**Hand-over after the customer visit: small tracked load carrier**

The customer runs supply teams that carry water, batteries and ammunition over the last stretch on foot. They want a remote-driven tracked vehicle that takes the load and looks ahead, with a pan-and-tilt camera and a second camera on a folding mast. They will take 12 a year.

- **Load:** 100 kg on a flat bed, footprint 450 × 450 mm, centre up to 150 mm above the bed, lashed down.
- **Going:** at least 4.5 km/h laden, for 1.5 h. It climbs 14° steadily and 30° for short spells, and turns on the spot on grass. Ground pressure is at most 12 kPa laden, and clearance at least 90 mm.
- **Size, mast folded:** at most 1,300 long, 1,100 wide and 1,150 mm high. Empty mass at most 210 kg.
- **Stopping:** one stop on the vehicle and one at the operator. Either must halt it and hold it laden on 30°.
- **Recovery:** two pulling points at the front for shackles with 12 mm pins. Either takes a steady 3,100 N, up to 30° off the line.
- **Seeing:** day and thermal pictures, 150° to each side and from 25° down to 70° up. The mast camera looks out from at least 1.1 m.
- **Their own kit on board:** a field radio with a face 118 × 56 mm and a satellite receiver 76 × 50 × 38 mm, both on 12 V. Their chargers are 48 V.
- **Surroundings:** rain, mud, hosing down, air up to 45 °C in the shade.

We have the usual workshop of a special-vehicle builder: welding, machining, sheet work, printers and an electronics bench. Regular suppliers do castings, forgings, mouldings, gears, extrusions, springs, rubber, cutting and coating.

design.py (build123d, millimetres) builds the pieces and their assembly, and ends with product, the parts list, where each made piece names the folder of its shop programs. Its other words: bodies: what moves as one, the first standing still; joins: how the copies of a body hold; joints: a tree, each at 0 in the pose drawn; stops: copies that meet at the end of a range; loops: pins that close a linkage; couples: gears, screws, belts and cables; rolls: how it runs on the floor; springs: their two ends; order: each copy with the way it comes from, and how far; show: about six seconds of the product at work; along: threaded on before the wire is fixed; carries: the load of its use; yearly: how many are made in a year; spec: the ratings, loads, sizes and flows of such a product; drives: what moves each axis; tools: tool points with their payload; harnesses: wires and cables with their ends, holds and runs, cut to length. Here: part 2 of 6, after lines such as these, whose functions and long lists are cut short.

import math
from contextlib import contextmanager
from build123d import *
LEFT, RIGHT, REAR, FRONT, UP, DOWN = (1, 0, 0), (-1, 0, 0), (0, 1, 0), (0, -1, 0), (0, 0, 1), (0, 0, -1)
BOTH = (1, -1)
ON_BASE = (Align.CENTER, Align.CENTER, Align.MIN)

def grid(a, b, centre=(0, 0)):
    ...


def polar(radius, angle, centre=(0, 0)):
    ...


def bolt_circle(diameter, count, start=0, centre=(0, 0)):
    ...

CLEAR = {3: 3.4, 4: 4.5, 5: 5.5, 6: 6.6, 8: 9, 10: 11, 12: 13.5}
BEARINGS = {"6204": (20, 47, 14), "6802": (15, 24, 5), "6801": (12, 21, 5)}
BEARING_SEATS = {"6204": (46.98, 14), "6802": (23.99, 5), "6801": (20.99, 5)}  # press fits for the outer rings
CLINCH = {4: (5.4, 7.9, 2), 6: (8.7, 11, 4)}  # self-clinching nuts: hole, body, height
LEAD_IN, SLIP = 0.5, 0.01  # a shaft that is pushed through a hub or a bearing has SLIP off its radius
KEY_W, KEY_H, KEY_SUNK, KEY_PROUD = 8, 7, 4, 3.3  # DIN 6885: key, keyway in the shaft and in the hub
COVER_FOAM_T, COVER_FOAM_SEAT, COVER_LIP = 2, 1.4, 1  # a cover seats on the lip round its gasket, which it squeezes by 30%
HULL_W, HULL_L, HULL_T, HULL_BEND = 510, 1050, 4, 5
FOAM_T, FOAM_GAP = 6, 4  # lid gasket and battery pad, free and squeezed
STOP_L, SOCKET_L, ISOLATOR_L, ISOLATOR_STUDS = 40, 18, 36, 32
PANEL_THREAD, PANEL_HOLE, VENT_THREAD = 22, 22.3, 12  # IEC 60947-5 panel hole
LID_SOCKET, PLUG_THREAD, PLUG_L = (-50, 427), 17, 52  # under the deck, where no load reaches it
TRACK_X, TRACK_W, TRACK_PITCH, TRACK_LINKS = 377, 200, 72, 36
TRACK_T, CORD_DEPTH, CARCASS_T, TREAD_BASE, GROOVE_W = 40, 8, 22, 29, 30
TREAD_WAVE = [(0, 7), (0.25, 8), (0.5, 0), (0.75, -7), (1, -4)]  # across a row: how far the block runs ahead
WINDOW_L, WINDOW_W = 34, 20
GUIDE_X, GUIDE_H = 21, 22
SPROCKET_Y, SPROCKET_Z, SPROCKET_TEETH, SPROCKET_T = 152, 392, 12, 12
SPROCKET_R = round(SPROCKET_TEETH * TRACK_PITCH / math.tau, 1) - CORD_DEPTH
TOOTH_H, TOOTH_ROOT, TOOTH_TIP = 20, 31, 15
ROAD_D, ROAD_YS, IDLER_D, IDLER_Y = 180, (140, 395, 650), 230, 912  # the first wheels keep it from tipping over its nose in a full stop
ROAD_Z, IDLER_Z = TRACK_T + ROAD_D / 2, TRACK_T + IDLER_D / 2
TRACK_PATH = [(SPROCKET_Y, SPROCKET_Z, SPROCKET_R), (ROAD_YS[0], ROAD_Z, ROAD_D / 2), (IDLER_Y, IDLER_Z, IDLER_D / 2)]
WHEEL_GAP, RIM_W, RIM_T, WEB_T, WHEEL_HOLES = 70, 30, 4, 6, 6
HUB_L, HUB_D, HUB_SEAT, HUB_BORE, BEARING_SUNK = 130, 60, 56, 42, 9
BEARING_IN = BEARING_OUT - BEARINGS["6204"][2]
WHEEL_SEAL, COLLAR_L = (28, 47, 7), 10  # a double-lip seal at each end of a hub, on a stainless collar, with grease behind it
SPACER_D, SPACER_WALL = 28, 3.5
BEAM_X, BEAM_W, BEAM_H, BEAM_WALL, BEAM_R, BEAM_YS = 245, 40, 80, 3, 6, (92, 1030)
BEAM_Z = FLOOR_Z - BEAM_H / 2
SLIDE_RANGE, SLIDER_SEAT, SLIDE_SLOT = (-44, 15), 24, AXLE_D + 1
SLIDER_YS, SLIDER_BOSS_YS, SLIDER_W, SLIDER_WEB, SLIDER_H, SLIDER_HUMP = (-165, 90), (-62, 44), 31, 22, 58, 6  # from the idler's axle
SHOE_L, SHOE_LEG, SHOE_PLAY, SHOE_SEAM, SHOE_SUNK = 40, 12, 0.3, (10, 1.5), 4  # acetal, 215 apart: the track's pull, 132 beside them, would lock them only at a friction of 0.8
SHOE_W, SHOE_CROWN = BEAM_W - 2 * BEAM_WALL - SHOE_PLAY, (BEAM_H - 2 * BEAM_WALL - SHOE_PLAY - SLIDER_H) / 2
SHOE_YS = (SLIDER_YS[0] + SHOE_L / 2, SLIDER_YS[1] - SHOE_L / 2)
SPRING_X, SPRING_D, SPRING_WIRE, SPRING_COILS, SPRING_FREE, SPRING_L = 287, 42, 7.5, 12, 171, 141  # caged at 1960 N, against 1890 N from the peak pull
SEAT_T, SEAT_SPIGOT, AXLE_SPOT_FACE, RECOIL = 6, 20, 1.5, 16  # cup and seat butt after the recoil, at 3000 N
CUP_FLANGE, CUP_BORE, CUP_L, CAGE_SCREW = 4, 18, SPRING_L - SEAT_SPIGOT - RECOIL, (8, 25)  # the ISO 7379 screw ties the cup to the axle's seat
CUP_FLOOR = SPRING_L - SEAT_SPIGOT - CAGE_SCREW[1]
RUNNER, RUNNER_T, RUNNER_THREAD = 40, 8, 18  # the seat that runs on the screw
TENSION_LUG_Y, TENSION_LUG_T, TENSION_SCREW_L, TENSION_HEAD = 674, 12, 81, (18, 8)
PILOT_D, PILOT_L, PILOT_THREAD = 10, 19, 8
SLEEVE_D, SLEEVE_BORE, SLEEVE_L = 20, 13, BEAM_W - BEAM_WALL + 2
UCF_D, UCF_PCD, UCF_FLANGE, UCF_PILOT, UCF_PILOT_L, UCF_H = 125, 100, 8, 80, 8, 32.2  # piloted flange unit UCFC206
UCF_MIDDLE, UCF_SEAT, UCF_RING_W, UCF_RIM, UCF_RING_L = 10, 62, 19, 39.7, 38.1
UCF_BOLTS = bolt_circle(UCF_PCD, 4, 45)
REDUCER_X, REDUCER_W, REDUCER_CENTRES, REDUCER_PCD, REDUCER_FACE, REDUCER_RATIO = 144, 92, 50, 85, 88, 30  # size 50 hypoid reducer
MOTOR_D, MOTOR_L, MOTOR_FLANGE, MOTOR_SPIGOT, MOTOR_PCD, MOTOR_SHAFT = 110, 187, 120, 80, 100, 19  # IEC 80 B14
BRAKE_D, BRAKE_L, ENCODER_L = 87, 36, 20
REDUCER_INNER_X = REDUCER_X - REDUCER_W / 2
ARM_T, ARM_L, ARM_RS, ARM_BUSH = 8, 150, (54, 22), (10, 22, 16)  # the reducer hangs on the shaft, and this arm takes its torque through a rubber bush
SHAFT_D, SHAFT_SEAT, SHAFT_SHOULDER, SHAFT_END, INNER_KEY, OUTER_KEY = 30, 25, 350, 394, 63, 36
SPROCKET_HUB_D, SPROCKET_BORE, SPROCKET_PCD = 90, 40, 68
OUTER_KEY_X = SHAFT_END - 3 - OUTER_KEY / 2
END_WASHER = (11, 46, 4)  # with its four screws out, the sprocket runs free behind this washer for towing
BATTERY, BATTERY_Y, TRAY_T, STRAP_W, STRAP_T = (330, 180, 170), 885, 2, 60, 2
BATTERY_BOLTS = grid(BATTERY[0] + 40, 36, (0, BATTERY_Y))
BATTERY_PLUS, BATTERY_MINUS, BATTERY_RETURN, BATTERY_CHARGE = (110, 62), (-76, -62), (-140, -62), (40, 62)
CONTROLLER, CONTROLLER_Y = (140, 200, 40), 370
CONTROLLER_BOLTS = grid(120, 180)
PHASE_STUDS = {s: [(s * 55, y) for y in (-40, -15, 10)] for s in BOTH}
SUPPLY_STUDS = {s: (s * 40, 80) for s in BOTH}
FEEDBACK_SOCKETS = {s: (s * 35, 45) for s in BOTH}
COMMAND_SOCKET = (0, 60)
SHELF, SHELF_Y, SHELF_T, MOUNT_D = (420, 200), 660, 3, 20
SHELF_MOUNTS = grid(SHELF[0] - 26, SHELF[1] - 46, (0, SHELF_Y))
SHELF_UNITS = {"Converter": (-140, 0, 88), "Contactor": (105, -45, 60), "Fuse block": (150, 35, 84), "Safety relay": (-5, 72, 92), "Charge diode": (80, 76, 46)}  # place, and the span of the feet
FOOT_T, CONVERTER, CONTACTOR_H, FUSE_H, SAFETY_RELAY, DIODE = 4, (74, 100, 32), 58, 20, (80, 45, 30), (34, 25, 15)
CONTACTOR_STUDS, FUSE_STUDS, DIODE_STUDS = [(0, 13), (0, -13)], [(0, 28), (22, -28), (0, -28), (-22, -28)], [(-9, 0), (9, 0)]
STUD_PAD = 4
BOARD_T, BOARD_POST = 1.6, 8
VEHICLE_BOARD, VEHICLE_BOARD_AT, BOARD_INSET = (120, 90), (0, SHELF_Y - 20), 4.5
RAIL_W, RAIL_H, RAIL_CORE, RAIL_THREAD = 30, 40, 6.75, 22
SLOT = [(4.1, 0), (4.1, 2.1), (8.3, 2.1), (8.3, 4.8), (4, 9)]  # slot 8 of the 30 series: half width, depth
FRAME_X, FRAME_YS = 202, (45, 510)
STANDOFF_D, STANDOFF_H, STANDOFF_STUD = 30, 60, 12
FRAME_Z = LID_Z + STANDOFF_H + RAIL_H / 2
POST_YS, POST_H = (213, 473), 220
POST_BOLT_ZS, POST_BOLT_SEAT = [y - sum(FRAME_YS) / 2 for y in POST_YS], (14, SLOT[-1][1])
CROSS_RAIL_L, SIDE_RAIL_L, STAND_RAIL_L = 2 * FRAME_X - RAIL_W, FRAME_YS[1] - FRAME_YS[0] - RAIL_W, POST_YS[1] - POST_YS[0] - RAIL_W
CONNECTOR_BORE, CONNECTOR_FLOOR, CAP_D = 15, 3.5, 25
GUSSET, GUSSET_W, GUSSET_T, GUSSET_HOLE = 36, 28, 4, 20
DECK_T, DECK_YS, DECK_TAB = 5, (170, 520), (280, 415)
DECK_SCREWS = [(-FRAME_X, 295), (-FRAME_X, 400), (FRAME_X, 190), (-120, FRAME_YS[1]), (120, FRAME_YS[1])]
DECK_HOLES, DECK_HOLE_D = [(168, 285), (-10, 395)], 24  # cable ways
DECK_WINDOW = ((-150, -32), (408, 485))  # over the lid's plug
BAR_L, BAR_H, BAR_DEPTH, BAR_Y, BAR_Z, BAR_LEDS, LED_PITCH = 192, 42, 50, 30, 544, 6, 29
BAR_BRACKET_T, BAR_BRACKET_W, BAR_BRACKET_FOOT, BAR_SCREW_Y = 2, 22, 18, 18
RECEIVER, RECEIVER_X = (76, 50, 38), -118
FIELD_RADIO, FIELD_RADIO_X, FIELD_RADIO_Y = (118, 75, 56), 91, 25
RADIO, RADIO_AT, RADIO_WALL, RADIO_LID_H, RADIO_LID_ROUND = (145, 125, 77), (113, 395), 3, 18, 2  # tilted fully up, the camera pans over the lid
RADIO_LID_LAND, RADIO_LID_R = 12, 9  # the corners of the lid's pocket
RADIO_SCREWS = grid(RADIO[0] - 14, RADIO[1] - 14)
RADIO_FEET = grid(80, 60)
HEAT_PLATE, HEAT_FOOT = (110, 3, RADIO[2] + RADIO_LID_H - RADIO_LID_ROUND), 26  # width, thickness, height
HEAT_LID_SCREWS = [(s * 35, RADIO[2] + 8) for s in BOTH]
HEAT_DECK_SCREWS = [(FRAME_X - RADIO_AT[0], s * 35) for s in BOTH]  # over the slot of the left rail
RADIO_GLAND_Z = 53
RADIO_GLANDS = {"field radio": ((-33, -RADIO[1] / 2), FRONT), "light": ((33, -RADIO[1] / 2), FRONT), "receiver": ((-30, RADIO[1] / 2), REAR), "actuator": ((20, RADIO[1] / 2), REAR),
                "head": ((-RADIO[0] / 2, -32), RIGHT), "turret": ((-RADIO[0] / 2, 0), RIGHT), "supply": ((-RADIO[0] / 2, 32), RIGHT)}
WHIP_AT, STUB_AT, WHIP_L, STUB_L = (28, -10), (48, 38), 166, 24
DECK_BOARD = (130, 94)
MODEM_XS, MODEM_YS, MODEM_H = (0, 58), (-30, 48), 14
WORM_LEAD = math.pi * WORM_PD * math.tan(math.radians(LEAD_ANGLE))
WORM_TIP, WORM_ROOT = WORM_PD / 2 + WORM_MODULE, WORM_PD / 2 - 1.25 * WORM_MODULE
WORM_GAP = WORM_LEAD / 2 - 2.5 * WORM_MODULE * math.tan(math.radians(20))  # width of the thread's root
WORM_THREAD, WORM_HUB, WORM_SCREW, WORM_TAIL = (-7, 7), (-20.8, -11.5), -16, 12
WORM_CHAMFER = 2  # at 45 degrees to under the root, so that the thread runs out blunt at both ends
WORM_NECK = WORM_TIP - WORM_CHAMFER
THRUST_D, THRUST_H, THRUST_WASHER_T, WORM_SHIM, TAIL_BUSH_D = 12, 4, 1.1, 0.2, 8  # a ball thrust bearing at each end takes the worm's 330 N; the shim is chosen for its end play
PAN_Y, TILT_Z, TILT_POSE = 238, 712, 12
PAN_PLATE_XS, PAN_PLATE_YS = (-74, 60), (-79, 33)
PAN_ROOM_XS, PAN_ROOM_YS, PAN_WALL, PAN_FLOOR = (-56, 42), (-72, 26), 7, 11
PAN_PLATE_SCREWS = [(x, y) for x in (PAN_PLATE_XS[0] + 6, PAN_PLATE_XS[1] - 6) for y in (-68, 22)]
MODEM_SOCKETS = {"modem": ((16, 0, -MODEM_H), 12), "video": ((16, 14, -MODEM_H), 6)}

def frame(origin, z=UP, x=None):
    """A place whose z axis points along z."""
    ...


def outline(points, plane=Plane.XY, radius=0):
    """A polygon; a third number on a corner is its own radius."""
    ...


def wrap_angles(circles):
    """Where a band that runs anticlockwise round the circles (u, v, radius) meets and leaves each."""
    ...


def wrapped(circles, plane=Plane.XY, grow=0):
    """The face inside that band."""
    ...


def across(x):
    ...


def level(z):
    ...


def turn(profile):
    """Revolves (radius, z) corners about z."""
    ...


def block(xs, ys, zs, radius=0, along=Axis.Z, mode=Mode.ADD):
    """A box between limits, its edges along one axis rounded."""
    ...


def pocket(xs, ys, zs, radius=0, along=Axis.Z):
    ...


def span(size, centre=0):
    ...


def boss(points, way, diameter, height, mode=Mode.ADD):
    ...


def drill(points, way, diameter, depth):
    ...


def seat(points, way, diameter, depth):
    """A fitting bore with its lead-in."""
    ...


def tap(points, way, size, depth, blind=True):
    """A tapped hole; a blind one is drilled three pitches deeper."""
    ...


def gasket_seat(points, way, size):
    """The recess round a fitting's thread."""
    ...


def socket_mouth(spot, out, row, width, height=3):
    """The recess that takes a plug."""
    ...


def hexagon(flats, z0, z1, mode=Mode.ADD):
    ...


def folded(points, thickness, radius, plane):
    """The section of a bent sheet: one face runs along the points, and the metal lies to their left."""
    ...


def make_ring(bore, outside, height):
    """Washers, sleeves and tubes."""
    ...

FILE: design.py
def make_slider():
    """Its boss closes the beam's slot against mud."""
    (front, rear), top = SLIDER_YS, SLIDER_H / 2
    hump = [(30, top, 10), (15, top + SLIDER_HUMP, 10), (-15, top + SLIDER_HUMP, 10), (-30, top, 10)]
    with BuildPart() as slider:
        extrude(outline([(front, -top), (rear, -top), (rear, top), *hump, (front, top)], Plane.YZ), SLIDER_W / 2, both=True)
        for ys in ((front, SLIDER_BOSS_YS[0]), (SLIDER_BOSS_YS[1], rear)):
            for s in BOTH:
                pocket(span(SLIDER_W, s * (SLIDER_W + SLIDER_WEB) / 2), ys, span(BEAM_H))
            pocket(span(SLIDER_W), (ys[0] + 9, ys[1] - 9), span(30), 6, Axis.X)  # lightening
        pocket(span(SLIDER_W), (SLIDER_BOSS_YS[0] + 9, SLIDER_BOSS_YS[1] - 9), (8 - top, 23 - top), 6, Axis.X)
        for s in BOTH:
            seat([(s * SLIDER_W / 2, 0, IDLER_Z - BEAM_Z)], (-s, 0, 0), SLIDER_SEAT, SLIDER_W)
            tap([(0, y, s * top) for y in SHOE_YS], (0, 0, -s), 4, 8)
    return slider.part


def make_slider_shoe():
    """Straddles the slider's edge at z = 0. It is milled to suit each batch of tube, and clears the tube's corner radii and weld bead."""
    rebate = BEAM_R - BEAM_WALL
    with BuildPart() as shoe:
        block(span(SHOE_W), span(SHOE_L), (-SHOE_LEG, SHOE_CROWN - rebate))
        block(span(SHOE_W - 2 * rebate), span(SHOE_L), (0, SHOE_CROWN))
        pocket(span(SLIDER_WEB + 0.05), span(SHOE_L), (-SHOE_LEG, 0))
        pocket(span(SHOE_SEAM[0]), span(SHOE_L), (SHOE_CROWN - SHOE_SEAM[1], SHOE_CROWN))
        for diameter, depth in ((8, SHOE_SUNK), (CLEAR[4], SHOE_CROWN)):
            drill([(0, 0, SHOE_CROWN)], DOWN, diameter, depth)
    return shoe.part


SPRING_BORE = SPRING_D - 2 * SPRING_WIRE
SEAT_FIT, RUNNER_FIT, RUNNER_END = SPRING_BORE / 2 - 0.5, (CUP_BORE + 0.06) / 2, RUNNER_THREAD - RUNNER_T
AXLE_SEAT_PROFILE = [(0, -SEAT_T), (SPRING_D / 2, -SEAT_T), (SPRING_D / 2, 0), (SEAT_FIT, 0), (SEAT_FIT, SEAT_SPIGOT - 2), (SEAT_FIT - 1.5, SEAT_SPIGOT), (0, SEAT_SPIGOT)]
CAGE_HOLE, CUP_SEAT_END = CAGE_SCREW[0] + 0.5, RUNNER_END + 1 - CUP_FLANGE
SPRING_CUP_PROFILE = [(CUP_BORE / 2 + LEAD_IN, -CUP_FLANGE), (SPRING_D / 2, -CUP_FLANGE), (SPRING_D / 2, 0), (SEAT_FIT, 0), (SEAT_FIT, 10), (12, 14), (12, CUP_L - 1), (11, CUP_L), (CAGE_HOLE / 2, CUP_L),
                      (CAGE_HOLE / 2, CUP_FLOOR), (CUP_BORE / 2 - LEAD_IN, CUP_FLOOR), (CUP_BORE / 2 - LEAD_IN, CUP_SEAT_END), (CUP_BORE / 2, CUP_SEAT_END), (CUP_BORE / 2, LEAD_IN - CUP_FLANGE)]
SCREW_SEAT_PROFILE = [(6, -RUNNER_T), (0.7 * RUNNER, -RUNNER_T), (0.7 * RUNNER, 0), (RUNNER_FIT, 0), (RUNNER_FIT, RUNNER_END - 1), (RUNNER_FIT - LEAD_IN, RUNNER_END), (6, RUNNER_END)]
TENSION_SCREW_PROFILE = [(0, -PILOT_L), (PILOT_D / 2 - 1, -PILOT_L), (PILOT_D / 2, 1 - PILOT_L), (PILOT_D / 2, PILOT_THREAD - PILOT_L), (3.9, PILOT_THREAD - PILOT_L), (3.9, PILOT_THREAD + 3 - PILOT_L),
                         (PILOT_D / 2, PILOT_THREAD + 3 - PILOT_L), (PILOT_D / 2, 0), (11, 0), (11, TENSION_HEAD[1]), (4.75, TENSION_HEAD[1]),
                         (4.75, TENSION_HEAD[1] + 3), (6, TENSION_HEAD[1] + 3), (6, TENSION_SCREW_L - 1.2), (4.8, TENSION_SCREW_L), (0, TENSION_SCREW_L)]


def make_axle_seat():
    with BuildPart() as part:
        turn(AXLE_SEAT_PROFILE)
        tap([(0, 0, -SEAT_T)], UP, 6, SEAT_T + SEAT_SPIGOT, blind=False)
    return part.part


def make_spring_cup():
    """Cages the spring, so that its preload does not hang on the track's length."""
    with BuildPart() as cup:
        turn(SPRING_CUP_PROFILE)
    return cup.part


def make_screw_seat():
    """Pressed into the cup, it runs on the tension screw; the beam keeps its square flange from turning."""
    with BuildPart() as part:
        turn(SCREW_SEAT_PROFILE)
        block(span(RUNNER), span(RUNNER), (-RUNNER_T, RUNNER_END), 2, mode=Mode.INTERSECT)
    return part.part


def make_tension_screw():
    """Its hexagon bears on the lug at z = 0, where a spanner reaches it from below."""
    with BuildPart() as part:
        turn(TENSION_SCREW_PROFILE)
        hexagon(TENSION_HEAD[0], -PILOT_L, TENSION_SCREW_L, Mode.INTERSECT)
    return part.part


def make_beam_sleeve():
    """Carries a crossmember's bolt through the beam, so that both walls take the load."""
    return make_ring(SLEEVE_BORE, SLEEVE_D, SLEEVE_L)


def make_recoil_spring():
    return make_ring(SPRING_BORE, SPRING_D, SPRING_L)


def make_tension_lug():
    """The screw's axis is z; the foot, at -x, is welded to the beam."""
    foot = BEAM_X + BEAM_W / 2 - SPRING_X
    with BuildPart() as lug:
        extrude(outline([(foot, -18), (16, -18, 12), (16, 18, 12), (foot, 18)]), TENSION_LUG_T, dir=UP)
        drill([(0, 0, 0)], UP, PILOT_D + 0.5, TENSION_LUG_T)
    return lug.part


HUB_FIT = BEARING_SEATS["6204"][0] / 2


def hub_profile(fit):
    half = [(HUB_D / 2, WHEEL_GAP / 2), (HUB_SEAT / 2 - 0.03, WHEEL_GAP / 2), (HUB_SEAT / 2 - 0.03, HUB_L / 2 - 1), (HUB_SEAT / 2 - 1, HUB_L / 2), (HUB_FIT + LEAD_IN, HUB_L / 2),
            (fit, HUB_L / 2 - 2 * (HUB_FIT + LEAD_IN - fit)), (fit, BEARING_IN), (HUB_BORE / 2, BEARING_IN)]
    return half + [(r, -z) for r, z in half[::-1]]


def make_wheel_hub():
    with BuildPart() as hub:
        turn(hub_profile(HUB_FIT))
    return hub.part


def disc_profile(diameter):
    r = diameter / 2
    return [(HUB_SEAT / 2, LEAD_IN), (HUB_SEAT / 2 + LEAD_IN, 0), (r - 2, 0), (r, 2), (r, RIM_W - 1.5), (r - 1.5, RIM_W), (r - RIM_T, RIM_W), (r - RIM_T, WEB_T + 3), (r - RIM_T - 3, WEB_T), (HUB_SEAT / 2, WEB_T)]


def make_wheel_disc(diameter, hole):
    with BuildPart() as disc:
        turn(disc_profile(diameter))
        drill([(x, y, 0) for x, y in bolt_circle((diameter + HUB_SEAT) / 2, WHEEL_HOLES)], UP, hole, WEB_T)  # mud holes
    return disc.part


def make_road_disc():
    return make_wheel_disc(ROAD_D, 38)


def make_idler_disc():
    return make_wheel_disc(IDLER_D, 54)


SPACER_PROFILE = grid(SPACER_WALL, 2 * BEARING_IN, ((SPACER_D - SPACER_WALL) / 2, BEARING_IN))


def make_bearing_spacer():
    with BuildPart() as spacer:
        turn(SPACER_PROFILE)
    return spacer.part


COLLAR_BORE = BEARINGS["6204"][0] + 0.02
COLLAR_PROFILE = [(COLLAR_BORE / 2, 0), (WHEEL_SEAL[0] / 2 - LEAD_IN, 0), (WHEEL_SEAL[0] / 2, 1.5), (WHEEL_SEAL[0] / 2, COLLAR_L), (COLLAR_BORE / 2, COLLAR_L)]


def make_seal_collar():
    """z = 0 lies on the bearing's inner ring."""
    with BuildPart() as collar:
        turn(COLLAR_PROFILE)
    return collar.part


def track_stations(phase):
    """A place on the track's inner face at every pitch: x across, z outward. Phase 0 is a sprocket window."""
    legs, angles = [], wrap_angles(TRACK_PATH)
    for k, (circle, (a, b)) in enumerate(zip(TRACK_PATH, angles)):
        after = TRACK_PATH[(k + 1) % len(TRACK_PATH)]
        legs.append((math.radians(b - a) * (circle[2] + CORD_DEPTH), circle, circle, a, b))
        legs.append((math.dist(polar(circle[2], b, circle), polar(after[2], b, after)), circle, after, b, b))
    places = []
    for link in range(TRACK_LINKS):
        run = (link + phase) * sum(leg[0] for leg in legs) / TRACK_LINKS
        for length, first, second, a, b in legs:
            if run <= length:
                break
            run -= length
        share = run / length
        angle = a + (b - a) * share
        start, end = Vector(0, *polar(first[2], angle, first)), Vector(0, *polar(second[2], angle, second))
        places.append(frame(start + (end - start) * share, (0, *polar(1, angle)), LEFT))
    return places


def tread_block(side):
    """One wavy hump of a tread row, its foot sunk in the carcass."""
    inner, outer = GROOVE_W / 2 + 1, TRACK_W / 2 - 1
    section = outline([(-31, TREAD_BASE - 9), (31, TREAD_BASE - 9), (15, TRACK_T, 20), (-15, TRACK_T, 20)], Plane.YZ).face()
    with BuildPart() as hump:
        loft([Pos(side * (inner + share * (outer - inner)), lead) * section for share, lead in TREAD_WAVE])
    return hump.part


def guide_lug(side):
    with BuildPart() as lug:
        loft([outline(grid(19, 36, (side * GUIDE_X, 0)), level(3)), outline(grid(10, 14, (side * GUIDE_X, 0)), level(-GUIDE_H))])
    return lug.part


def make_track():
    with BuildPart() as track:
        extrude(wrapped(TRACK_PATH, Plane.YZ, CARCASS_T), GROOVE_W / 2, both=True)
        for s in BOTH:
            extrude(wrapped(TRACK_PATH, across(s * GROOVE_W / 2), TREAD_BASE), (TRACK_W - GROOVE_W) / 2, dir=(s, 0, 0))
        extrude(wrapped(TRACK_PATH, Plane.YZ), TRACK_W, both=True, mode=Mode.SUBTRACT)
        with Locations(*track_stations(0)):
            Box(WINDOW_W, WINDOW_L, 2 * TREAD_BASE, mode=Mode.SUBTRACT)
        for s in BOTH:
            hump, lug = tread_block(s), guide_lug(s)
            with Locations(*track_stations(0.5 + s / 4)):  # the two rows are staggered
                add(hump, clean=False)
            with Locations(*track_stations(0.5)):
                add(lug, clean=False)
        split(bisect_by=Plane.XY)  # the ground presses the lowest humps flat
    return track.part


# ---- Track drive: z runs outward along the shaft, from the vehicle's middle
def make_sprocket():
    with BuildPart() as sprocket:
        with BuildSketch():
            Circle(SPROCKET_R)
            with PolarLocations(SPROCKET_R, SPROCKET_TEETH):
                Polygon((-2, -TOOTH_ROOT / 2), (TOOTH_H / 2, 2 - TOOTH_ROOT / 2), (TOOTH_H, -TOOTH_TIP / 2), (TOOTH_H, TOOTH_TIP / 2), (TOOTH_H / 2, TOOTH_ROOT / 2 - 2), (-2, TOOTH_ROOT / 2), align=None)
        extrude(amount=SPROCKET_T / 2, both=True)
        with BuildSketch() as windows:
            Circle(SPROCKET_R - 12)
            Circle(SPROCKET_HUB_D / 2 + 4, mode=Mode.SUBTRACT)
            with PolarLocations(SPROCKET_R / 2, 6):
                Rectangle(SPROCKET_R, 14, mode=Mode.SUBTRACT)
            fillet(windows.vertices(), 9)
        extrude(amount=SPROCKET_T, both=True, mode=Mode.SUBTRACT)
        drill([(0, 0, -SPROCKET_T / 2)], UP, SPROCKET_BORE + 0.4, SPROCKET_T)
        drill([(x, y, -SPROCKET_T / 2) for x, y in bolt_circle(SPROCKET_PCD, 4, 45)], UP, CLEAR[10], SPROCKET_T)
    return sprocket.part


HUB_START, HUB_FACE, HUB_END = SHAFT_SHOULDER - TRACK_X, -SPROCKET_T / 2, SHAFT_END + 1 - TRACK_X  # the end screw clamps it to the shaft's shoulder
SPROCKET_HUB_PROFILE = [(SHAFT_SEAT / 2, HUB_START + LEAD_IN), (SHAFT_SEAT / 2 + LEAD_IN, HUB_START), (21, HUB_START), (21, HUB_FACE - 12), (SPROCKET_HUB_D / 2, HUB_FACE - 12), (SPROCKET_HUB_D / 2, HUB_FACE),
                        (SPROCKET_BORE / 2, HUB_FACE), (SPROCKET_BORE / 2, HUB_END - 1), (SPROCKET_BORE / 2 - 1, HUB_END), (SHAFT_SEAT / 2, HUB_END)]


def make_sprocket_hub():
    with BuildPart() as hub:
        turn(SPROCKET_HUB_PROFILE)
        pocket((0, SHAFT_SEAT / 2 + KEY_PROUD), span(KEY_W), (HUB_START, HUB_END))
        tap([(x, y, HUB_FACE) for x, y in bolt_circle(SPROCKET_PCD, 4, 45)], DOWN, 10, 12, blind=False)
    return hub.part


SHAFT_START, SHAFT_STEP = REDUCER_INNER_X + 1, REDUCER_X + REDUCER_W / 2


def drive_shaft_profile(allowance=0):
    """The long diameter, on which the seal runs, is ground."""
    small, large = SHAFT_SEAT / 2 - SLIP, SHAFT_D / 2 - SLIP + allowance
    return [(0, SHAFT_START), (small - 1, SHAFT_START), (small, SHAFT_START + 1), (small, SHAFT_STEP), (SHAFT_D / 2 - 1, SHAFT_STEP), (large, SHAFT_STEP + 2 + 2 * allowance),
            (large, SHAFT_SHOULDER), (small, SHAFT_SHOULDER), (small, SHAFT_END - 1), (small - 1, SHAFT_END), (0, SHAFT_END)]


def make_drive_shaft():
    with BuildPart() as shaft:
        turn(drive_shaft_profile())
        for middle, length in ((REDUCER_INNER_X + INNER_KEY / 2 - KEY_W / 2, INNER_KEY + KEY_W), (OUTER_KEY_X, OUTER_KEY)):
            with BuildSketch(across(SHAFT_SEAT / 2 - KEY_SUNK)):
                with Locations((0, middle)):
                    SlotOverall(length, KEY_W, rotation=90)
            extrude(amount=KEY_H, mode=Mode.SUBTRACT)
        tap([(0, 0, SHAFT_START)], UP, 10, 24)
        tap([(0, 0, SHAFT_END)], DOWN, 10, 24)
    return shaft.part


def make_end_washer():
    return make_ring(*END_WASHER)


def make_flange_unit_housing():
    pilot = UCF_PILOT / 2 - 0.02
    with BuildPart() as housing:
        turn([(0, -UCF_PILOT_L), (pilot - 1, -UCF_PILOT_L), (pilot, 1 - UCF_PILOT_L), (pilot, 0), (UCF_D / 2, 0), (UCF_D / 2, UCF_FLANGE, 1.5), (39, UCF_FLANGE), (36.8, 23), (0, 23)])
        boss([(0, 0, 15.5)], FRONT, 7, 44)  # grease nipple
        boss([(0, 0, 15.5)], FRONT, 4.4, 48)
        with Locations((0, 0, UCF_MIDDLE)):
            Sphere(UCF_SEAT / 2 + 0.05, mode=Mode.SUBTRACT)
        pocket(span(UCF_SEAT + 0.2), span(UCF_RING_W + 0.6), (-UCF_PILOT_L, UCF_MIDDLE))
        drill([(0, 0, -UCF_PILOT_L)], UP, UCF_PILOT - 12, 5)
        drill([(x, y, 0) for x, y in UCF_BOLTS], UP, 12, UCF_FLANGE)
    return housing.part


def make_flange_unit_insert():
    with BuildPart() as ring:
        Sphere(UCF_SEAT / 2)
        Cylinder(UCF_SEAT, UCF_RING_W, mode=Mode.INTERSECT)
        Cylinder(UCF_RIM / 2 + 0.05, UCF_RING_W, mode=Mode.SUBTRACT)
        for s in BOTH:
            drill([(0, 0, s * UCF_RING_W / 2)], (0, 0, -s), 0.2 * (2 * UCF_RIM + 3 * UCF_SEAT), 1.2)
    return ring.part


def make_flange_unit_ring():
    """Two grub screws lock it to the shaft."""
    with BuildPart() as ring:
        boss([(0, 0, 0)], UP, UCF_RIM, UCF_RING_L)
        chamfer(ring.edges().filter_by(GeomType.CIRCLE), 0.6)
        drill([(0, 0, 0)], UP, SHAFT_D, UCF_RING_L)
        for angle in (-100, 20):
            spot, way = (*polar(UCF_RIM / 2, angle), UCF_RING_L - 5), (*polar(-1, angle), 0)
            drill([spot], way, 6, 0.8)
            extrude(outline(bolt_circle(6 / math.sqrt(3), 6), Plane(spot, UP, way)), 3, dir=way, mode=Mode.SUBTRACT)
    return ring.part


def make_torque_arm():
    """The shaft is the x axis."""
    with BuildPart() as arm:
        extrude(wrapped([(0, 0, ARM_RS[0]), (0, -ARM_L, ARM_RS[1])], Plane.YZ), ARM_T / 2, both=True)
        for points, diameter in (([(0, 0)], 52), (bolt_circle(REDUCER_PCD, 4), CLEAR[8]), ([(0, -ARM_L)], ARM_BUSH[1]), ([(0, -0.6 * ARM_L)], 36)):
            drill([(-ARM_T / 2, y, z) for y, z in points], LEFT, diameter, ARM_T)
    return arm.part


def make_arm_bush():
    """Rubber between two steel sleeves, as one piece"""
    bore, outside, length = ARM_BUSH
    half = [(bore / 2 + 0.1, length / 2), (8, length / 2), (8, length / 2 - 2), (outside / 2 - LEAD_IN, length / 2 - 2), (outside / 2 + 0.04, length / 2 - 3)]
    with BuildPart() as bush:
        turn([(r, -z) for r, z in half] + half[::-1])
    return bush.part


def make_reducer_housing():
    """The output lies along x, the input along y below it; its two stages are drawn as one wheel and one pinion shaft"""
    pinion = (0, -REDUCER_CENTRES)
    with BuildPart() as housing:
        extrude(outline([(-60, -82, 8), (60, -82, 8), (60, 58, 30), (-60, 58, 30)], Plane.YZ), 28, both=True)
        boss([(-REDUCER_W / 2, 0, 0)], LEFT, 100, REDUCER_W)
        boss([(0, 55, pinion[1])], REAR, 56, REDUCER_FACE - 60)
        boss([(0, REDUCER_FACE, pinion[1])], FRONT, MOTOR_FLANGE, 10)
        drill([(-REDUCER_W / 2, 0, 0)], LEFT, 40.1, REDUCER_W)
        drill([(-16, 0, 0)], LEFT, 86, 32)
        drill([(0, REDUCER_FACE, pinion[1])], FRONT, 32.1, REDUCER_FACE + 52)
        drill([(0, REDUCER_FACE, pinion[1])], FRONT, MOTOR_SPIGOT + 0.05, 4)
        drill([(x, REDUCER_FACE, z) for x, z in bolt_circle(MOTOR_PCD, 4, 45, pinion)], FRONT, CLEAR[6], 10)
        for s in BOTH:
            drill([(s * REDUCER_W / 2, 0, 0)], (-s, 0, 0), 60, 2)
            drill([(s * REDUCER_W / 2, y, z) for y, z in bolt_circle(REDUCER_PCD, 4)], (-s, 0, 0), 8, 15)
    return housing.part


def make_reducer_wheel():
    with BuildPart() as wheel:
        Cylinder(20, REDUCER_W)
        Cylinder(38, 24)
        Cylinder(SHAFT_SEAT / 2 + 0.01, REDUCER_W, mode=Mode.SUBTRACT)
        pocket((0, SHAFT_SEAT / 2 + KEY_PROUD), span(KEY_W), span(REDUCER_W))
    return wheel.part


def make_reducer_pinion():
    """z runs rearward from the motor's flange, as on the motor's parts."""
    end = -REDUCER_FACE - 51.9
    with BuildPart() as pinion:
        turn([(0, end), (16, end), (16, end + 14), (11.5, end + 14), (11.5, -52), (16, -52), (16, -5), (MOTOR_SHAFT / 2, -5), (MOTOR_SHAFT / 2, -40), (0, -40)])
        pocket((0, 12.3), span(6), (-40, -5))
    return pinion.part


def make_motor_stator():
    with BuildPart() as motor:
        turn([(10, -3), (MOTOR_SPIGOT / 2, -3), (MOTOR_SPIGOT / 2, 0), (MOTOR_FLANGE / 2, 0), (MOTOR_FLANGE / 2, 14), (MOTOR_D / 2, 14), (MOTOR_D / 2, MOTOR_L, 4), (7.05, MOTOR_L), (7.05, MOTOR_L - 20),
              (29, MOTOR_L - 20), (29, 20), (MOTOR_SHAFT / 2 + 0.05, 20), (MOTOR_SHAFT / 2 + 0.05, 0)])
        block((50, 72), span(44), (24, 64), 4, Axis.X)  # lead box
        drill([(x, y, 0) for x, y in bolt_circle(MOTOR_PCD, 4, 45)], UP, 6, 13)
    return motor.part


def make_motor_rotor():
    tail = MOTOR_L + BRAKE_L + ENCODER_L - 6
    with BuildPart() as rotor:
        turn([(0, -40), (MOTOR_SHAFT / 2, -40), (MOTOR_SHAFT / 2, 20.1), (14, 20.1), (14, 35), (28, 35), (28, MOTOR_L - 35), (14, MOTOR_L - 35), (14, MOTOR_L - 20.1), (7, MOTOR_L - 20.1), (7, tail), (0, tail)])
        block((0, 12), span(6), (-37, -7))  # key
    return rotor.part


def make_brake_magnet():
    with BuildPart() as brake:
        turn([(33, MOTOR_L), (BRAKE_D / 2, MOTOR_L), (BRAKE_D / 2, MOTOR_L + BRAKE_L, 2), (13, MOTOR_L + BRAKE_L), (13, MOTOR_L + 6.4), (33, MOTOR_L + 6.4)])
    return brake.part


def make_brake_disc():
    """Drawn released."""
    with BuildPart() as disc:
        turn([(7, MOTOR_L + 0.2), (30, MOTOR_L + 0.2), (30, MOTOR_L + 6.2), (12, MOTOR_L + 6.2), (12, MOTOR_L + 18), (7, MOTOR_L + 18)])
    return disc.part


def make_motor_encoder():
    with BuildPart() as encoder:
        boss([(0, 0, MOTOR_L + BRAKE_L)], UP, 48, ENCODER_L)
        drill([(0, 0, MOTOR_L + BRAKE_L)], UP, 15, ENCODER_L - 5)
    return encoder.part


# ---- Electrics in the hull
def studs(points, z, size):
    """Terminal studs on their pads."""
    boss([(x, y, z) for x, y in points], UP, 2 * size, STUD_PAD)
    boss([(x, y, z + STUD_PAD) for x, y in points], UP, size, 2 * size)


def make_battery():
    with BuildPart() as battery:
        block(span(BATTERY[0]), span(BATTERY[1]), (0, BATTERY[2]), 8)
        fillet(battery.edges().group_by(Axis.Z)[0] + battery.edges().group_by(Axis.Z)[-1], 4)
        studs([BATTERY_PLUS, BATTERY_MINUS], BATTERY[2], 8)
        studs([BATTERY_RETURN, BATTERY_CHARGE], BATTERY[2], 6)
    return battery.part


def make_battery_tray():
    half = BATTERY[1] / 2 + 0.5 + TRAY_T
    with BuildPart() as tray:
        extrude(folded([(-half, 30), (-half, 0), (half, 0), (half, 30)], TRAY_T, TRAY_T, Plane.YZ), BATTERY[0] / 2 + 34, both=True)
        drill([(x, y - BATTERY_Y, 0) for x, y in BATTERY_BOLTS], UP, CLEAR[6], TRAY_T)
    return tray.part


def make_battery_strap():
    half, top = BATTERY[0] / 2 + 0.5, BATTERY[2] + FOAM_GAP
    with BuildPart() as strap:
        extrude(folded([(-half - 32, 0), (-half, 0), (-half, top), (half, top), (half, 0), (half + 32, 0)], STRAP_T, STRAP_T, Plane.XZ), STRAP_W / 2, both=True)
        drill([(x, y - BATTERY_Y, 0) for x, y in BATTERY_BOLTS], UP, 7, STRAP_T)
    return strap.part


def make_battery_pad():
    """Squeezed under the strap, it takes up the pack's tolerance."""
    with BuildPart() as pad:
        block(span(BATTERY[0] - 20), span(STRAP_W - 4), (0, FOAM_T), 4)
    return pad.part


def make_motor_controller():
    top = CONTROLLER[2]
    with BuildPart() as unit:
        block(span(CONTROLLER[0]), span(CONTROLLER[1]), (0, top), 6)
        studs([*PHASE_STUDS[1], *PHASE_STUDS[-1], *SUPPLY_STUDS.values()], top, 6)
        for x, y in (*FEEDBACK_SOCKETS.values(), COMMAND_SOCKET):
            block(span(20, x), span(12, y), (top, top + STUD_PAD))
        drill([(x, y, 0) for x, y in CONTROLLER_BOLTS], UP, 6, 10)
    return unit.part


def board_holes(size, centre=(0, 0)):
    return grid(size[0] - 2 * BOARD_INSET, size[1] - 2 * BOARD_INSET, centre)


def make_electronics_tray():
    with BuildPart() as tray:
        block(span(SHELF[0]), span(SHELF[1], SHELF_Y), (-SHELF_T, 0), 8)
        drill([(x, y, 0) for x, y in SHELF_MOUNTS], DOWN, CLEAR[6], SHELF_T)
        drill([(x, y, 0) for x, y in board_holes(VEHICLE_BOARD, VEHICLE_BOARD_AT)], DOWN, 4.2, SHELF_T)
        drill([(u, SHELF_Y + y, 0) for x, y, feet in SHELF_UNITS.values() for u in span(feet, x)], DOWN, CLINCH[4][0], SHELF_T)
    return tray.part


def make_rubber_mount():
    with BuildPart() as mount:
        boss([(0, 0, 0)], UP, MOUNT_D, MOUNT_D)
        drill([(0, 0, 0)], UP, 6, 8.5)
        drill([(0, 0, MOUNT_D)], DOWN, 6, 8.5)
    return mount.part


def unit_foot(name, width):
    feet = SHELF_UNITS[name][2]
    block(span(feet + 12), span(width), (0, FOOT_T), 4)
    drill([(x, 0, 0) for x in span(feet)], UP, CLEAR[4], FOOT_T)


def make_converter():
    with BuildPart() as unit:
        unit_foot("Converter", 30)
        block(span(CONVERTER[0]), span(CONVERTER[1]), (0, CONVERTER[2]), 4)
        with Locations((0, 0, CONVERTER[2])), GridLocations(9, 1, 7, 1):
            Box(5, CONVERTER[1], 16, mode=Mode.SUBTRACT)
    return unit.part


def make_contactor():
    with BuildPart() as unit:
        unit_foot("Contactor", 20)
        boss([(0, 0, 0)], UP, 46, CONTACTOR_H)
        studs(CONTACTOR_STUDS, CONTACTOR_H, 6)
    return unit.part


def make_fuse_block():
    with BuildPart() as unit:
        unit_foot("Fuse block", 20)
        block(span(70), span(76), (0, FUSE_H), 4)
        studs(FUSE_STUDS, FUSE_H, 6)
        for x, _ in FUSE_STUDS[1:]:
            block(span(12, x), span(20), (FUSE_H, FUSE_H + 8), 1)
    return unit.part


def make_safety_relay():
    with BuildPart() as unit:
        unit_foot("Safety relay", 20)
        block(span(SAFETY_RELAY[0]), span(SAFETY_RELAY[1]), (0, SAFETY_RELAY[2]), 3)
        socket_mouth((0, 0, SAFETY_RELAY[2]), UP, LEFT, 27.8, 11.2)
    return unit.part


def make_charge_diode():
    with BuildPart() as unit:
        unit_foot("Charge diode", 20)
        block(span(DIODE[0]), span(DIODE[1]), (0, DIODE[2]), 2)
        studs(DIODE_STUDS, DIODE[2], 5)
    return unit.part

def make_board(size):
    with BuildPart() as board:
        block(span(size[0]), span(size[1]), (0, BOARD_T))
        drill([(x, y, 0) for x, y in board_holes(size)], UP, 3.2, BOARD_T)
    return board.part


def make_vehicle_board():
    return make_board(VEHICLE_BOARD)


def make_deck_board():
    return make_board(DECK_BOARD)


def make_stop_button():
    """Panel fittings seat on z = 0, with their thread toward -z."""
    with BuildPart() as body:
        turn([(0, -STOP_L), (9.5, -STOP_L), (9.5, -14), (PANEL_THREAD / 2, -14), (PANEL_THREAD / 2, 0), (15, 0), (15, 11, 1), (7.05, 11), (7.05, -5), (0, -5)])
        gasket_seat([(0, 0, 0)], UP, PANEL_THREAD)
    return body.part


def make_stop_mushroom():
    with BuildPart() as head:
        turn([(0, 0), (7, 0), (7, 18), (20, 20), (20, 36, 9), (0, 36)])
    return head.part


def make_isolator():
    """Its case lies inside the tail plate, and its nut outside."""
    with BuildPart() as switch:
        boss([(0, 0, -HULL_T)], DOWN, 56, ISOLATOR_L)
        boss([(0, 0, -HULL_T)], UP, PANEL_THREAD, 18)
        drill([(0, 0, 0)], UP, 12.1, 14)
        gasket_seat([(0, 0, -HULL_T)], DOWN, PANEL_THREAD)
        boss([(s * ISOLATOR_STUDS / 2, 0, -HULL_T - ISOLATOR_L) for s in BOTH], DOWN, 16, STUD_PAD)
        boss([(s * ISOLATOR_STUDS / 2, 0, -HULL_T - ISOLATOR_L - STUD_PAD) for s in BOTH], DOWN, 8, 16)
    return switch.part


def make_isolator_key():
    with BuildPart() as key:
        boss([(0, 0, 0)], UP, 12, 20)
        block(span(20), span(6), (16, 36), 3, Axis.Y)
    return key.part


def make_panel_socket():
    with BuildPart() as socket:
        turn([(0, -SOCKET_L), (PANEL_THREAD / 2, -SOCKET_L), (PANEL_THREAD / 2, 0), (14, 0), (14, 3), (PLUG_THREAD / 2, 3), (PLUG_THREAD / 2, 12, 1), (0, 12)])
        gasket_seat([(0, 0, 0)], UP, PANEL_THREAD)
    return socket.part


def make_deck_plug():
    with BuildPart() as plug:
        turn([(PLUG_THREAD / 2, 4), (10.5, 4), (10.5, 20), (9, 21), (9, PLUG_L - 12), (7.5, PLUG_L - 11), (7.5, PLUG_L, 2), (0, PLUG_L), (0, 12), (PLUG_THREAD / 2, 12)])
    return plug.part


def make_vent():
    with BuildPart() as vent:
        turn([(3, -10), (VENT_THREAD / 2, -10), (VENT_THREAD / 2, 0), (9.5, 0), (9.5, 7, 2), (0, 7), (0, 5), (3, 5)])
        gasket_seat([(0, 0, 0)], UP, VENT_THREAD)
        drill([(-10, 0, 3.5)], LEFT, 2, 20)
        boss([(0, 0, 0)], UP, 6, 0.3)  # membrane
    return vent.part


def make_tie_mount(size):
    with BuildPart() as mount:
        block(span(size), span(size), (0, 0.075 * size), 2)
        block(span(0.4 * size), span(size / 2), (0, size / 4))
        pocket(span(0.4 * size), span(0.3 * size), (0.075 * size, 0.175 * size))
    return mount.part


# ---- Deck frame
def rail_section(height):
    """Corners of a profile with a slot in each face."""
    corners = []
    for k in range(4):
        reach, half = (RAIL_W / 2, height / 2) if k % 2 == 0 else (height / 2, RAIL_W / 2)
        face = [(reach - depth, -w, 0) for w, depth in SLOT] + [(reach - depth, w, 0) for w, depth in SLOT[::-1]] + [(reach, half, 2)]
        cos, sin = (1, 0, -1, 0)[k], (0, 1, 0, -1)[k]
        corners += [(u * cos - v * sin, u * sin + v * cos, r) for u, v, r in face]
    return corners


def make_profile(height, length):
    with BuildPart() as rail:
        extrude(outline(rail_section(height)), length / 2, both=True)
        Cylinder(RAIL_CORE / 2, length, mode=Mode.SUBTRACT)
        for s in BOTH:
            tap([(0, 0, s * length / 2)], (0, 0, -s), 8, RAIL_THREAD, blind=False)
    return rail.part


def make_cross_rail():
    return make_profile(RAIL_H, CROSS_RAIL_L)


def make_side_rail():
    return make_profile(RAIL_H, SIDE_RAIL_L)


def make_mast_rail():
    """The right side rail: a bolt passes up through its core into each post. +y is its underside."""
    plain = make_profile(RAIL_H, SIDE_RAIL_L)
    with BuildPart() as rail:
        add(plain)
        for diameter, depth in (POST_BOLT_SEAT, (8.5, RAIL_H)):
            drill([(0, RAIL_H / 2, z) for z in POST_BOLT_ZS], FRONT, diameter, depth)
    return rail.part


def make_stand_rail():
    return make_profile(RAIL_H, STAND_RAIL_L)


def make_post():
    return make_profile(RAIL_W, POST_H)


def connector_bore(way, size):
    """For the screw that draws a rail against the face that looks along way."""
    mouth = [Vector(way) * (-size / 2)]
    drill(mouth, way, CONNECTOR_BORE, size - CONNECTOR_FLOOR)
    drill(mouth, way, 8.5, size)


def make_corner_connector():
    with BuildPart() as cube:
        block(span(RAIL_W), span(RAIL_W), span(RAIL_H), 2)
        connector_bore(LEFT, RAIL_W)
        connector_bore(REAR, RAIL_W)
        tap([(0, 0, -RAIL_H / 2)], UP, 8, RAIL_H / 2, blind=False)
    return cube.part


def make_stand_connector():
    with BuildPart() as cube:
        block(span(RAIL_W), span(RAIL_W), span(RAIL_H), 2)
        connector_bore(REAR, RAIL_W)
        connector_bore(DOWN, RAIL_H)
    return cube.part


def make_connector_cap():
    spigot = CONNECTOR_BORE / 2 + 0.1
    with BuildPart() as cap:
        turn([(0, 0), (spigot - 1.5, 0), (spigot - 1.5, -6), (spigot - LEAD_IN, -6), (spigot, -5), (spigot, 0), (CAP_D / 2, 0), (CAP_D / 2, 1.5, 1), (0, 1.5)])
    return cap.part


STANDOFF_PROFILE = [(0, 0), (STANDOFF_D / 2 - LEAD_IN, 0), (STANDOFF_D / 2, LEAD_IN), (STANDOFF_D / 2, STANDOFF_H - LEAD_IN), (STANDOFF_D / 2 - LEAD_IN, STANDOFF_H), (3.1, STANDOFF_H), (3.1, STANDOFF_H + 2),
                    (4, STANDOFF_H + 2), (4, STANDOFF_H + STANDOFF_STUD - 1), (3, STANDOFF_H + STANDOFF_STUD), (0, STANDOFF_H + STANDOFF_STUD)]


def make_standoff():
    with BuildPart() as standoff:
        turn(STANDOFF_PROFILE)
        tap([(0, 0, 0)], UP, 8, 20)
    return standoff.part


def make_gusset():
    """Die-cast angle: one leg lies on z = 0 along x, the other stands on x = 0."""
    with BuildPart() as angle:
        extrude(outline([(0, 0), (GUSSET, 0), (GUSSET, GUSSET_T), (GUSSET_T, GUSSET), (0, GUSSET)], Plane.XZ), GUSSET_W / 2, both=True)
        pocket((GUSSET_T, GUSSET), span(GUSSET_W - 6), (GUSSET_T, GUSSET))
        drill([(GUSSET_HOLE, 0, 0)], UP, CLEAR[6], GUSSET_T)
        drill([(0, 0, GUSSET_HOLE)], LEFT, CLEAR[6], GUSSET_T)
    return angle.part


def make_hammer_nut():
    with BuildPart() as nut:
        extrude(outline([(-8, 0), (-8, -2.4), (-6.2, -4.2), (6.2, -4.2), (8, -2.4), (8, 0)], Plane.YZ), 3.9, both=True)
        block(span(7.8), span(7.8), (0, 1.6), 1)
        drill([(0, 0, 1.6)], DOWN, 6, 6)
    return nut.part


def make_deck_plate():
    edge, inner = FRAME_X + 10, RAIL_W / 2 + 2 - FRAME_X
    corners = [(inner, DECK_YS[0]), (edge, DECK_YS[0]), (edge, FRAME_YS[1] - 20), (-inner, FRAME_YS[1] - 20), (-inner, DECK_YS[1]), (inner, DECK_YS[1]), (inner, DECK_TAB[1]), (-edge, DECK_TAB[1]), (-edge, DECK_TAB[0]), (inner, DECK_TAB[0])]
    with BuildPart() as plate:
        extrude(outline(corners, radius=4), DECK_T, dir=UP)
        pocket((PAN_ROOM_XS[0] - 4, PAN_ROOM_XS[1] + 4), (PAN_Y - PAN_PLATE_YS[1] - 1, PAN_Y - PAN_PLATE_YS[0] + 1), (0, DECK_T), 6)
        pocket(*DECK_WINDOW, (0, DECK_T), 8)
        drill([(x, y, 0) for x, y in DECK_SCREWS], UP, CLEAR[6], DECK_T)
        drill([(x, y, 0) for x, y in DECK_HOLES], UP, DECK_HOLE_D, DECK_T)
        tap([(x, PAN_Y - y, 0) for x, y in PAN_PLATE_SCREWS] + [(RADIO_AT[0] + x, RADIO_AT[1] + y, 0) for x, y in RADIO_FEET + HEAT_DECK_SCREWS], UP, 4, DECK_T, blind=False)
    return plate.part


LED_XS = [(k - (BAR_LEDS - 1) / 2) * LED_PITCH for k in range(BAR_LEDS)]


def make_light_bar():
    """Its face lies on y = 0."""
    with BuildPart() as bar:
        block(span(BAR_L), (0, BAR_DEPTH), span(BAR_H), 8, Axis.Y)
        pocket(span(BAR_L - 14), (0, 12), span(BAR_H - 14), 6, Axis.Y)
        with Locations(*[(0, BAR_DEPTH, z) for z in (-14, -7, 7, 14)]):
            Box(BAR_L, 24, 3, mode=Mode.SUBTRACT)  # fins
        boss([(x, 0, s * (BAR_H / 2 - 3.5)) for x in (-75, -25, 25, 75) for s in BOTH], FRONT, 4, 1)  # bezel screws
        for s in BOTH:
            drill([(s * BAR_L / 2, BAR_SCREW_Y, 0)], (-s, 0, 0), 6, 10)
    return bar.part


def make_light_bar_reflector():
    with BuildPart() as reflector:
        block(span(BAR_L - 14), (3, 12), span(BAR_H - 14), 6, Axis.Y)
        with Locations(*[frame((x, 3, 0), REAR) for x in LED_XS]):
            Cone(13, 5, 7, align=ON_BASE, mode=Mode.SUBTRACT)
        boss([(x, 10, 0) for x in LED_XS], FRONT, 7, 3)
    return reflector.part


def make_light_bar_lens():
    with BuildPart() as lens:
        block(span(BAR_L - 14), (1, 3), span(BAR_H - 14), 6, Axis.Y)
    return lens.part


def make_light_bracket():
    """Hangs under the front rail; the bar's end lies on x = 0."""
    drop = FRAME_Z - RAIL_H / 2 - BAR_Z
    with BuildPart() as bracket:
        extrude(folded([(BAR_BRACKET_FOOT + 10, 0), (0, 0), (0, -drop - 11)], BAR_BRACKET_T, BAR_BRACKET_T, Plane.XZ), BAR_BRACKET_W / 2, both=True)
        drill([(BAR_BRACKET_FOOT, 0, 0)], DOWN, CLEAR[6], BAR_BRACKET_T)
        with BuildSketch(Plane.YZ):
            with Locations((0, -drop)):
                SlotCenterToCenter(6, CLEAR[6])
        extrude(amount=BAR_BRACKET_T, mode=Mode.SUBTRACT)
    return bracket.part


def make_satellite_receiver():
    """The small green box; y = 0 is the middle of the front rail."""
    with BuildPart() as box:
        block(span(RECEIVER[0]), (-RAIL_W / 2, RECEIVER[1] - RAIL_W / 2), (0, RECEIVER[2]), 4)
        fillet(box.edges().group_by(Axis.Z)[-1], 3)
        boss([(-8, 5, RECEIVER[2])], UP, 10, 4)
        boss([(0, -RAIL_W / 2, RECEIVER[2] / 2)], FRONT, 4, 1)  # case screw
        for s in BOTH:
            drill([(s * RECEIVER[0] / 2, 0, GUSSET_HOLE)], (-s, 0, 0), 6, 10)
    return box.part


FIELD_CAP, FIELD_LEAD = (-20, 25), (FIELD_RADIO[0] / 2 - 25, FIELD_RADIO[1] + 62, 34)
FIELD_KEYS = [(x, z, d) for x, d in ((14, 13), (29, 10), (41, 10)) for z in (15, 33)]


def make_field_radio():
    """The green unit; its face lies on y = 0."""
    w, depth, h = FIELD_RADIO
    with BuildPart() as unit:
        block(span(w), (0, depth), (0, h), 8, Axis.Y)
        fillet(unit.edges().group_by(Axis.Y)[0], 2)
        boss([FIELD_LEAD], FRONT, 48, FIELD_LEAD[1] - depth)  # battery tube and its cap
        boss([FIELD_LEAD], FRONT, 56, 22)
        boss([(x, 0, z) for x, z in grid(w - 14, h - 16, (0, h / 2))], FRONT, 5, 1)  # case screws
        drill([(w / 2, FRAME_YS[0] - FIELD_RADIO_Y, GUSSET_HOLE)], RIGHT, 6, 10)
    return unit.part


def make_field_radio_cap():
    x, z = FIELD_CAP
    with BuildPart() as cap:
        boss([(x, 0, z)], FRONT, 48, 8)
        boss([(x, -8, z)], FRONT, 42, 20)
        fillet(cap.edges().group_by(Axis.Y)[0], 3)
        block((x - 30, x), (-24, -18), span(12, z - 4))
        boss([(x - 30, -14, z - 4)], FRONT, 15, 16)  # lanyard eye
        drill([(x - 30, -14, z - 4)], FRONT, 7, 16)
        with Locations(Location((x - 20, -21, z - 22), (90, 0, 0))):
            Torus(9, 0.8)
    return cap.part


def make_field_radio_keys():
    with BuildPart() as keys:
        block((12, 43), (-0.4, 0), (13, 35), 2, Axis.Y)
        for x, z, diameter in FIELD_KEYS:
            boss([(x, 0, z)], FRONT, diameter, 3)
            drill([(x, -3, z)], REAR, diameter - 3, 0.8)
    return keys.part


def make_radio_tie():
    """The white tie round the green unit's case, behind the rail."""
    w, _, h = FIELD_RADIO
    with BuildPart() as tie:
        block(span(w + 2.6), (0, 4.8), (-1.3, h + 1.3), 9.3, Axis.Y)
        block((w / 2, w / 2 + 6), (-1, 5.8), (8, 15))
        pocket(span(w), (-1, 6), (0, h), 8, Axis.Y)
    return tie.part


def make_bar_tie():
    """The white tie round a bracket of the light bar, with its tail left on."""
    front = -BAR_BRACKET_W / 2 - 1
    with BuildPart() as tie:
        block(span(BAR_BRACKET_T + 2), (front, -front), span(2.5), 1)
        block(span(5), (front - 4, front + 1), span(4.5))
        with Locations(Location((0, front - 2.5, 0), (0, 22, 0))):
            Box(30, 1, 2.5, align=(Align.MIN, Align.CENTER, Align.CENTER))
        pocket(span(BAR_BRACKET_T), span(BAR_BRACKET_W), span(5))
    return tie.part


def make_cover_gasket(outside, rooms, screws):
    """Notched for the cover's screws, so that it seals inside them."""
    with BuildPart() as gasket:
        extrude(outside, COVER_FOAM_T, dir=UP)
        for room in rooms:
            extrude(room, COVER_FOAM_T, dir=UP, mode=Mode.SUBTRACT)
        for x, y in screws:
            pocket(span(CLEAR[3], x), span(20, y + math.copysign(10 - CLEAR[3] / 2, y)), (0, COVER_FOAM_T), 1)
    return gasket.part


def rim_seat(width, height, radius, plane=Plane.XY, centre=(0, 0)):
    """The outline inside the lip of a box's rim."""
    return outline(grid(width - 2 * COVER_LIP, height - 2 * COVER_LIP, centre), plane, radius)


# ---- Radio box
RADIO_SEAT, RADIO_MOUTH = [size - 1 for size in RADIO[:2]], [size - 4 * RADIO_WALL for size in RADIO[:2]]


def four_corners(corner):
    """The points of one corner, mirrored round a rectangle."""
    return [(i * x, j * y) for i, j in grid(2, 2) for x, y in corner[::int(i * j)]]


def radio_mouth(z):
    """The opening in the rim, which passes inside the screws."""
    a, b = (size / 2 for size in RADIO_MOUTH)
    corner = [(a, b - 6), (a - 6, b - 6), (a - 6, b)]
    return outline(four_corners(corner), level(z), 2)


def radio_rim(z):
    block(span(RADIO[0] - RADIO_WALL), span(RADIO[1] - RADIO_WALL), (z, z + 4), 4)
    extrude(radio_mouth(z), 4, dir=UP, mode=Mode.SUBTRACT)


def make_radio_gasket():
    return make_cover_gasket(rim_seat(*RADIO_SEAT, 3.5), [radio_mouth(0)], RADIO_SCREWS)


def make_radio_box():
    w, depth, h = RADIO
    with BuildPart() as box:
        block(span(w), span(depth), (0, h), 5)
        pocket(span(w - 2 * RADIO_WALL), span(depth - 2 * RADIO_WALL), (RADIO_WALL, h), 2)
        radio_rim(h - 4)
        for x, y in RADIO_SCREWS:
            block(span(10, x), span(10, y), (RADIO_WALL, h), 3)
        extrude(rim_seat(*RADIO_SEAT, 3.5, level(h)), COVER_FOAM_SEAT, dir=DOWN, mode=Mode.SUBTRACT)
        boss([(x, y, RADIO_WALL) for x, y in board_holes(DECK_BOARD)], UP, 7.5, BOARD_POST)
        drill([(x, y, h) for x, y in RADIO_SCREWS], DOWN, 2.3, 11)
        drill([(x, y, RADIO_WALL + BOARD_POST) for x, y in board_holes(DECK_BOARD)], DOWN, 2.3, 9)
        drill([(x, y, 0) for x, y in RADIO_FEET], UP, CLEAR[4], RADIO_WALL)
        for (x, y), way in RADIO_GLANDS.values():
            drill([(x, y, RADIO_GLAND_Z)], -Vector(way), 16.3, RADIO_WALL)
    return box.part


def make_radio_lid():
    """The modem's heat sink; its pocket is left bare"""
    w, depth, _ = RADIO
    a, b = (size / 2 for size in RADIO_MOUTH)
    corner = [(a, b - RADIO_LID_LAND), (a - RADIO_LID_LAND, b)]
    with BuildPart() as lid:
        block(span(w), span(depth), (0, RADIO_LID_H), 5)
        fillet(lid.edges().group_by(Axis.Z)[-1], RADIO_LID_ROUND)
        chamfer(lid.edges().group_by(Axis.Z)[0], LEAD_IN)
        extrude(outline(four_corners(corner), radius=RADIO_LID_R), RADIO_LID_H - RADIO_WALL, dir=UP, mode=Mode.SUBTRACT)
        drill([(x, y, 0) for x, y in RADIO_SCREWS], UP, CLEAR[3], RADIO_LID_H)
        drill([(x, y, 10) for x, y in RADIO_SCREWS], UP, 6.5, RADIO_LID_H)
        drill([(x, y, RADIO_LID_H) for x, y in (WHIP_AT, STUB_AT)], DOWN, 10.4, RADIO_WALL)
        tap([(w / 2, y, z - RADIO[2]) for y, z in HEAT_LID_SCREWS], RIGHT, 4, 2 * RADIO_WALL, blind=False)
    return lid.part


def make_heat_plate():
    """Leads the modem's heat from the lid into the deck plate, on thermal paste; it shares the radio box's origin."""
    (width, thick, height), side = HEAT_PLATE, RADIO[0] / 2
    with BuildPart() as plate:
        extrude(folded([(side, height), (side, 0), (side + HEAT_FOOT, 0)], thick, thick, Plane.XZ), width / 2, both=True)
        drill([(side, y, z) for y, z in HEAT_LID_SCREWS], LEFT, CLEAR[4], thick)
        drill([(x, y, 0) for x, y in HEAT_DECK_SCREWS], UP, CLEAR[4], thick)
    return plate.part


def make_modem():
    """The nuts of its two aerial sockets draw it against the lid, on thermal paste."""
    with BuildPart() as modem:
        block(MODEM_XS, MODEM_YS, (-MODEM_H, 0), 3)
        boss([(x, y, 0) for x, y in (WHIP_AT, STUB_AT)], UP, 10, 13)
        gasket_seat([(x, y, 0) for x, y in (WHIP_AT, STUB_AT)], DOWN, 10)
        for spot, pins in MODEM_SOCKETS.values():
            socket_mouth(spot, DOWN, LEFT, 2 * pins + 2, 4.7)
    return modem.part


def make_whip_aerial():
    with BuildPart() as whip:
        turn([(5, 0), (6, 0), (6, 10), (5, 12), (5, 54), (3.6, 58), (3, WHIP_L - 16), (4, WHIP_L - 15), (4, WHIP_L, 1.5), (0, WHIP_L), (0, 8), (5, 8)])
    return whip.part


def make_stub_aerial():
    with BuildPart() as stub:
        turn([(5, 0), (6, 0), (6, 9), (4.5, 11), (4.5, STUB_L, 2), (0, STUB_L), (0, 8), (5, 8)])
    return stub.part


# ---- Worm stage, the same for pan and tilt
WORM_PROFILE = [(2.5, WORM_HUB[0]), (WORM_TIP, WORM_HUB[0]), (WORM_TIP, WORM_HUB[1]), (WORM_NECK, WORM_HUB[1]),
                (WORM_NECK, WORM_THREAD[0]), (WORM_TIP, WORM_THREAD[0] + WORM_CHAMFER), (WORM_TIP, WORM_THREAD[1] - WORM_CHAMFER), (WORM_NECK, WORM_THREAD[1]),
                (WORM_NECK, WORM_TAIL - THRUST_H), (2.48, WORM_TAIL - THRUST_H), (2.48, WORM_TAIL + 4.5), (2, WORM_TAIL + 5), (0, WORM_TAIL + 5), (0, 0.5), (2.5, -1)]


def make_worm():
    """One right-hand start, 20 degree flanks; z = 0 is the mesh, and the motor is at -z."""
    flank = (WORM_TIP + 0.1 - WORM_ROOT) * math.tan(math.radians(20))
    with BuildPart() as groove:
        section = outline([(WORM_ROOT, -WORM_GAP / 2), (WORM_TIP + 0.1, -WORM_GAP / 2 - flank), (WORM_TIP + 0.1, WORM_GAP / 2 + flank), (WORM_ROOT, WORM_GAP / 2)], Plane.XZ)
        sweep(section.face(), Edge.make_helix(WORM_LEAD, WORM_LEAD, WORM_ROOT), is_frenet=True)
    with BuildPart() as worm:
        turn(WORM_PROFILE)
        for k in range(-4, 4):
            with Locations(Location((0, 0, (k + 0.25) * WORM_LEAD), (0, 0, 90))):
                add(groove.part, mode=Mode.SUBTRACT)
        tap([(0, 0, WORM_SCREW)], RIGHT, 3, WORM_TIP, blind=False)
    return worm.part
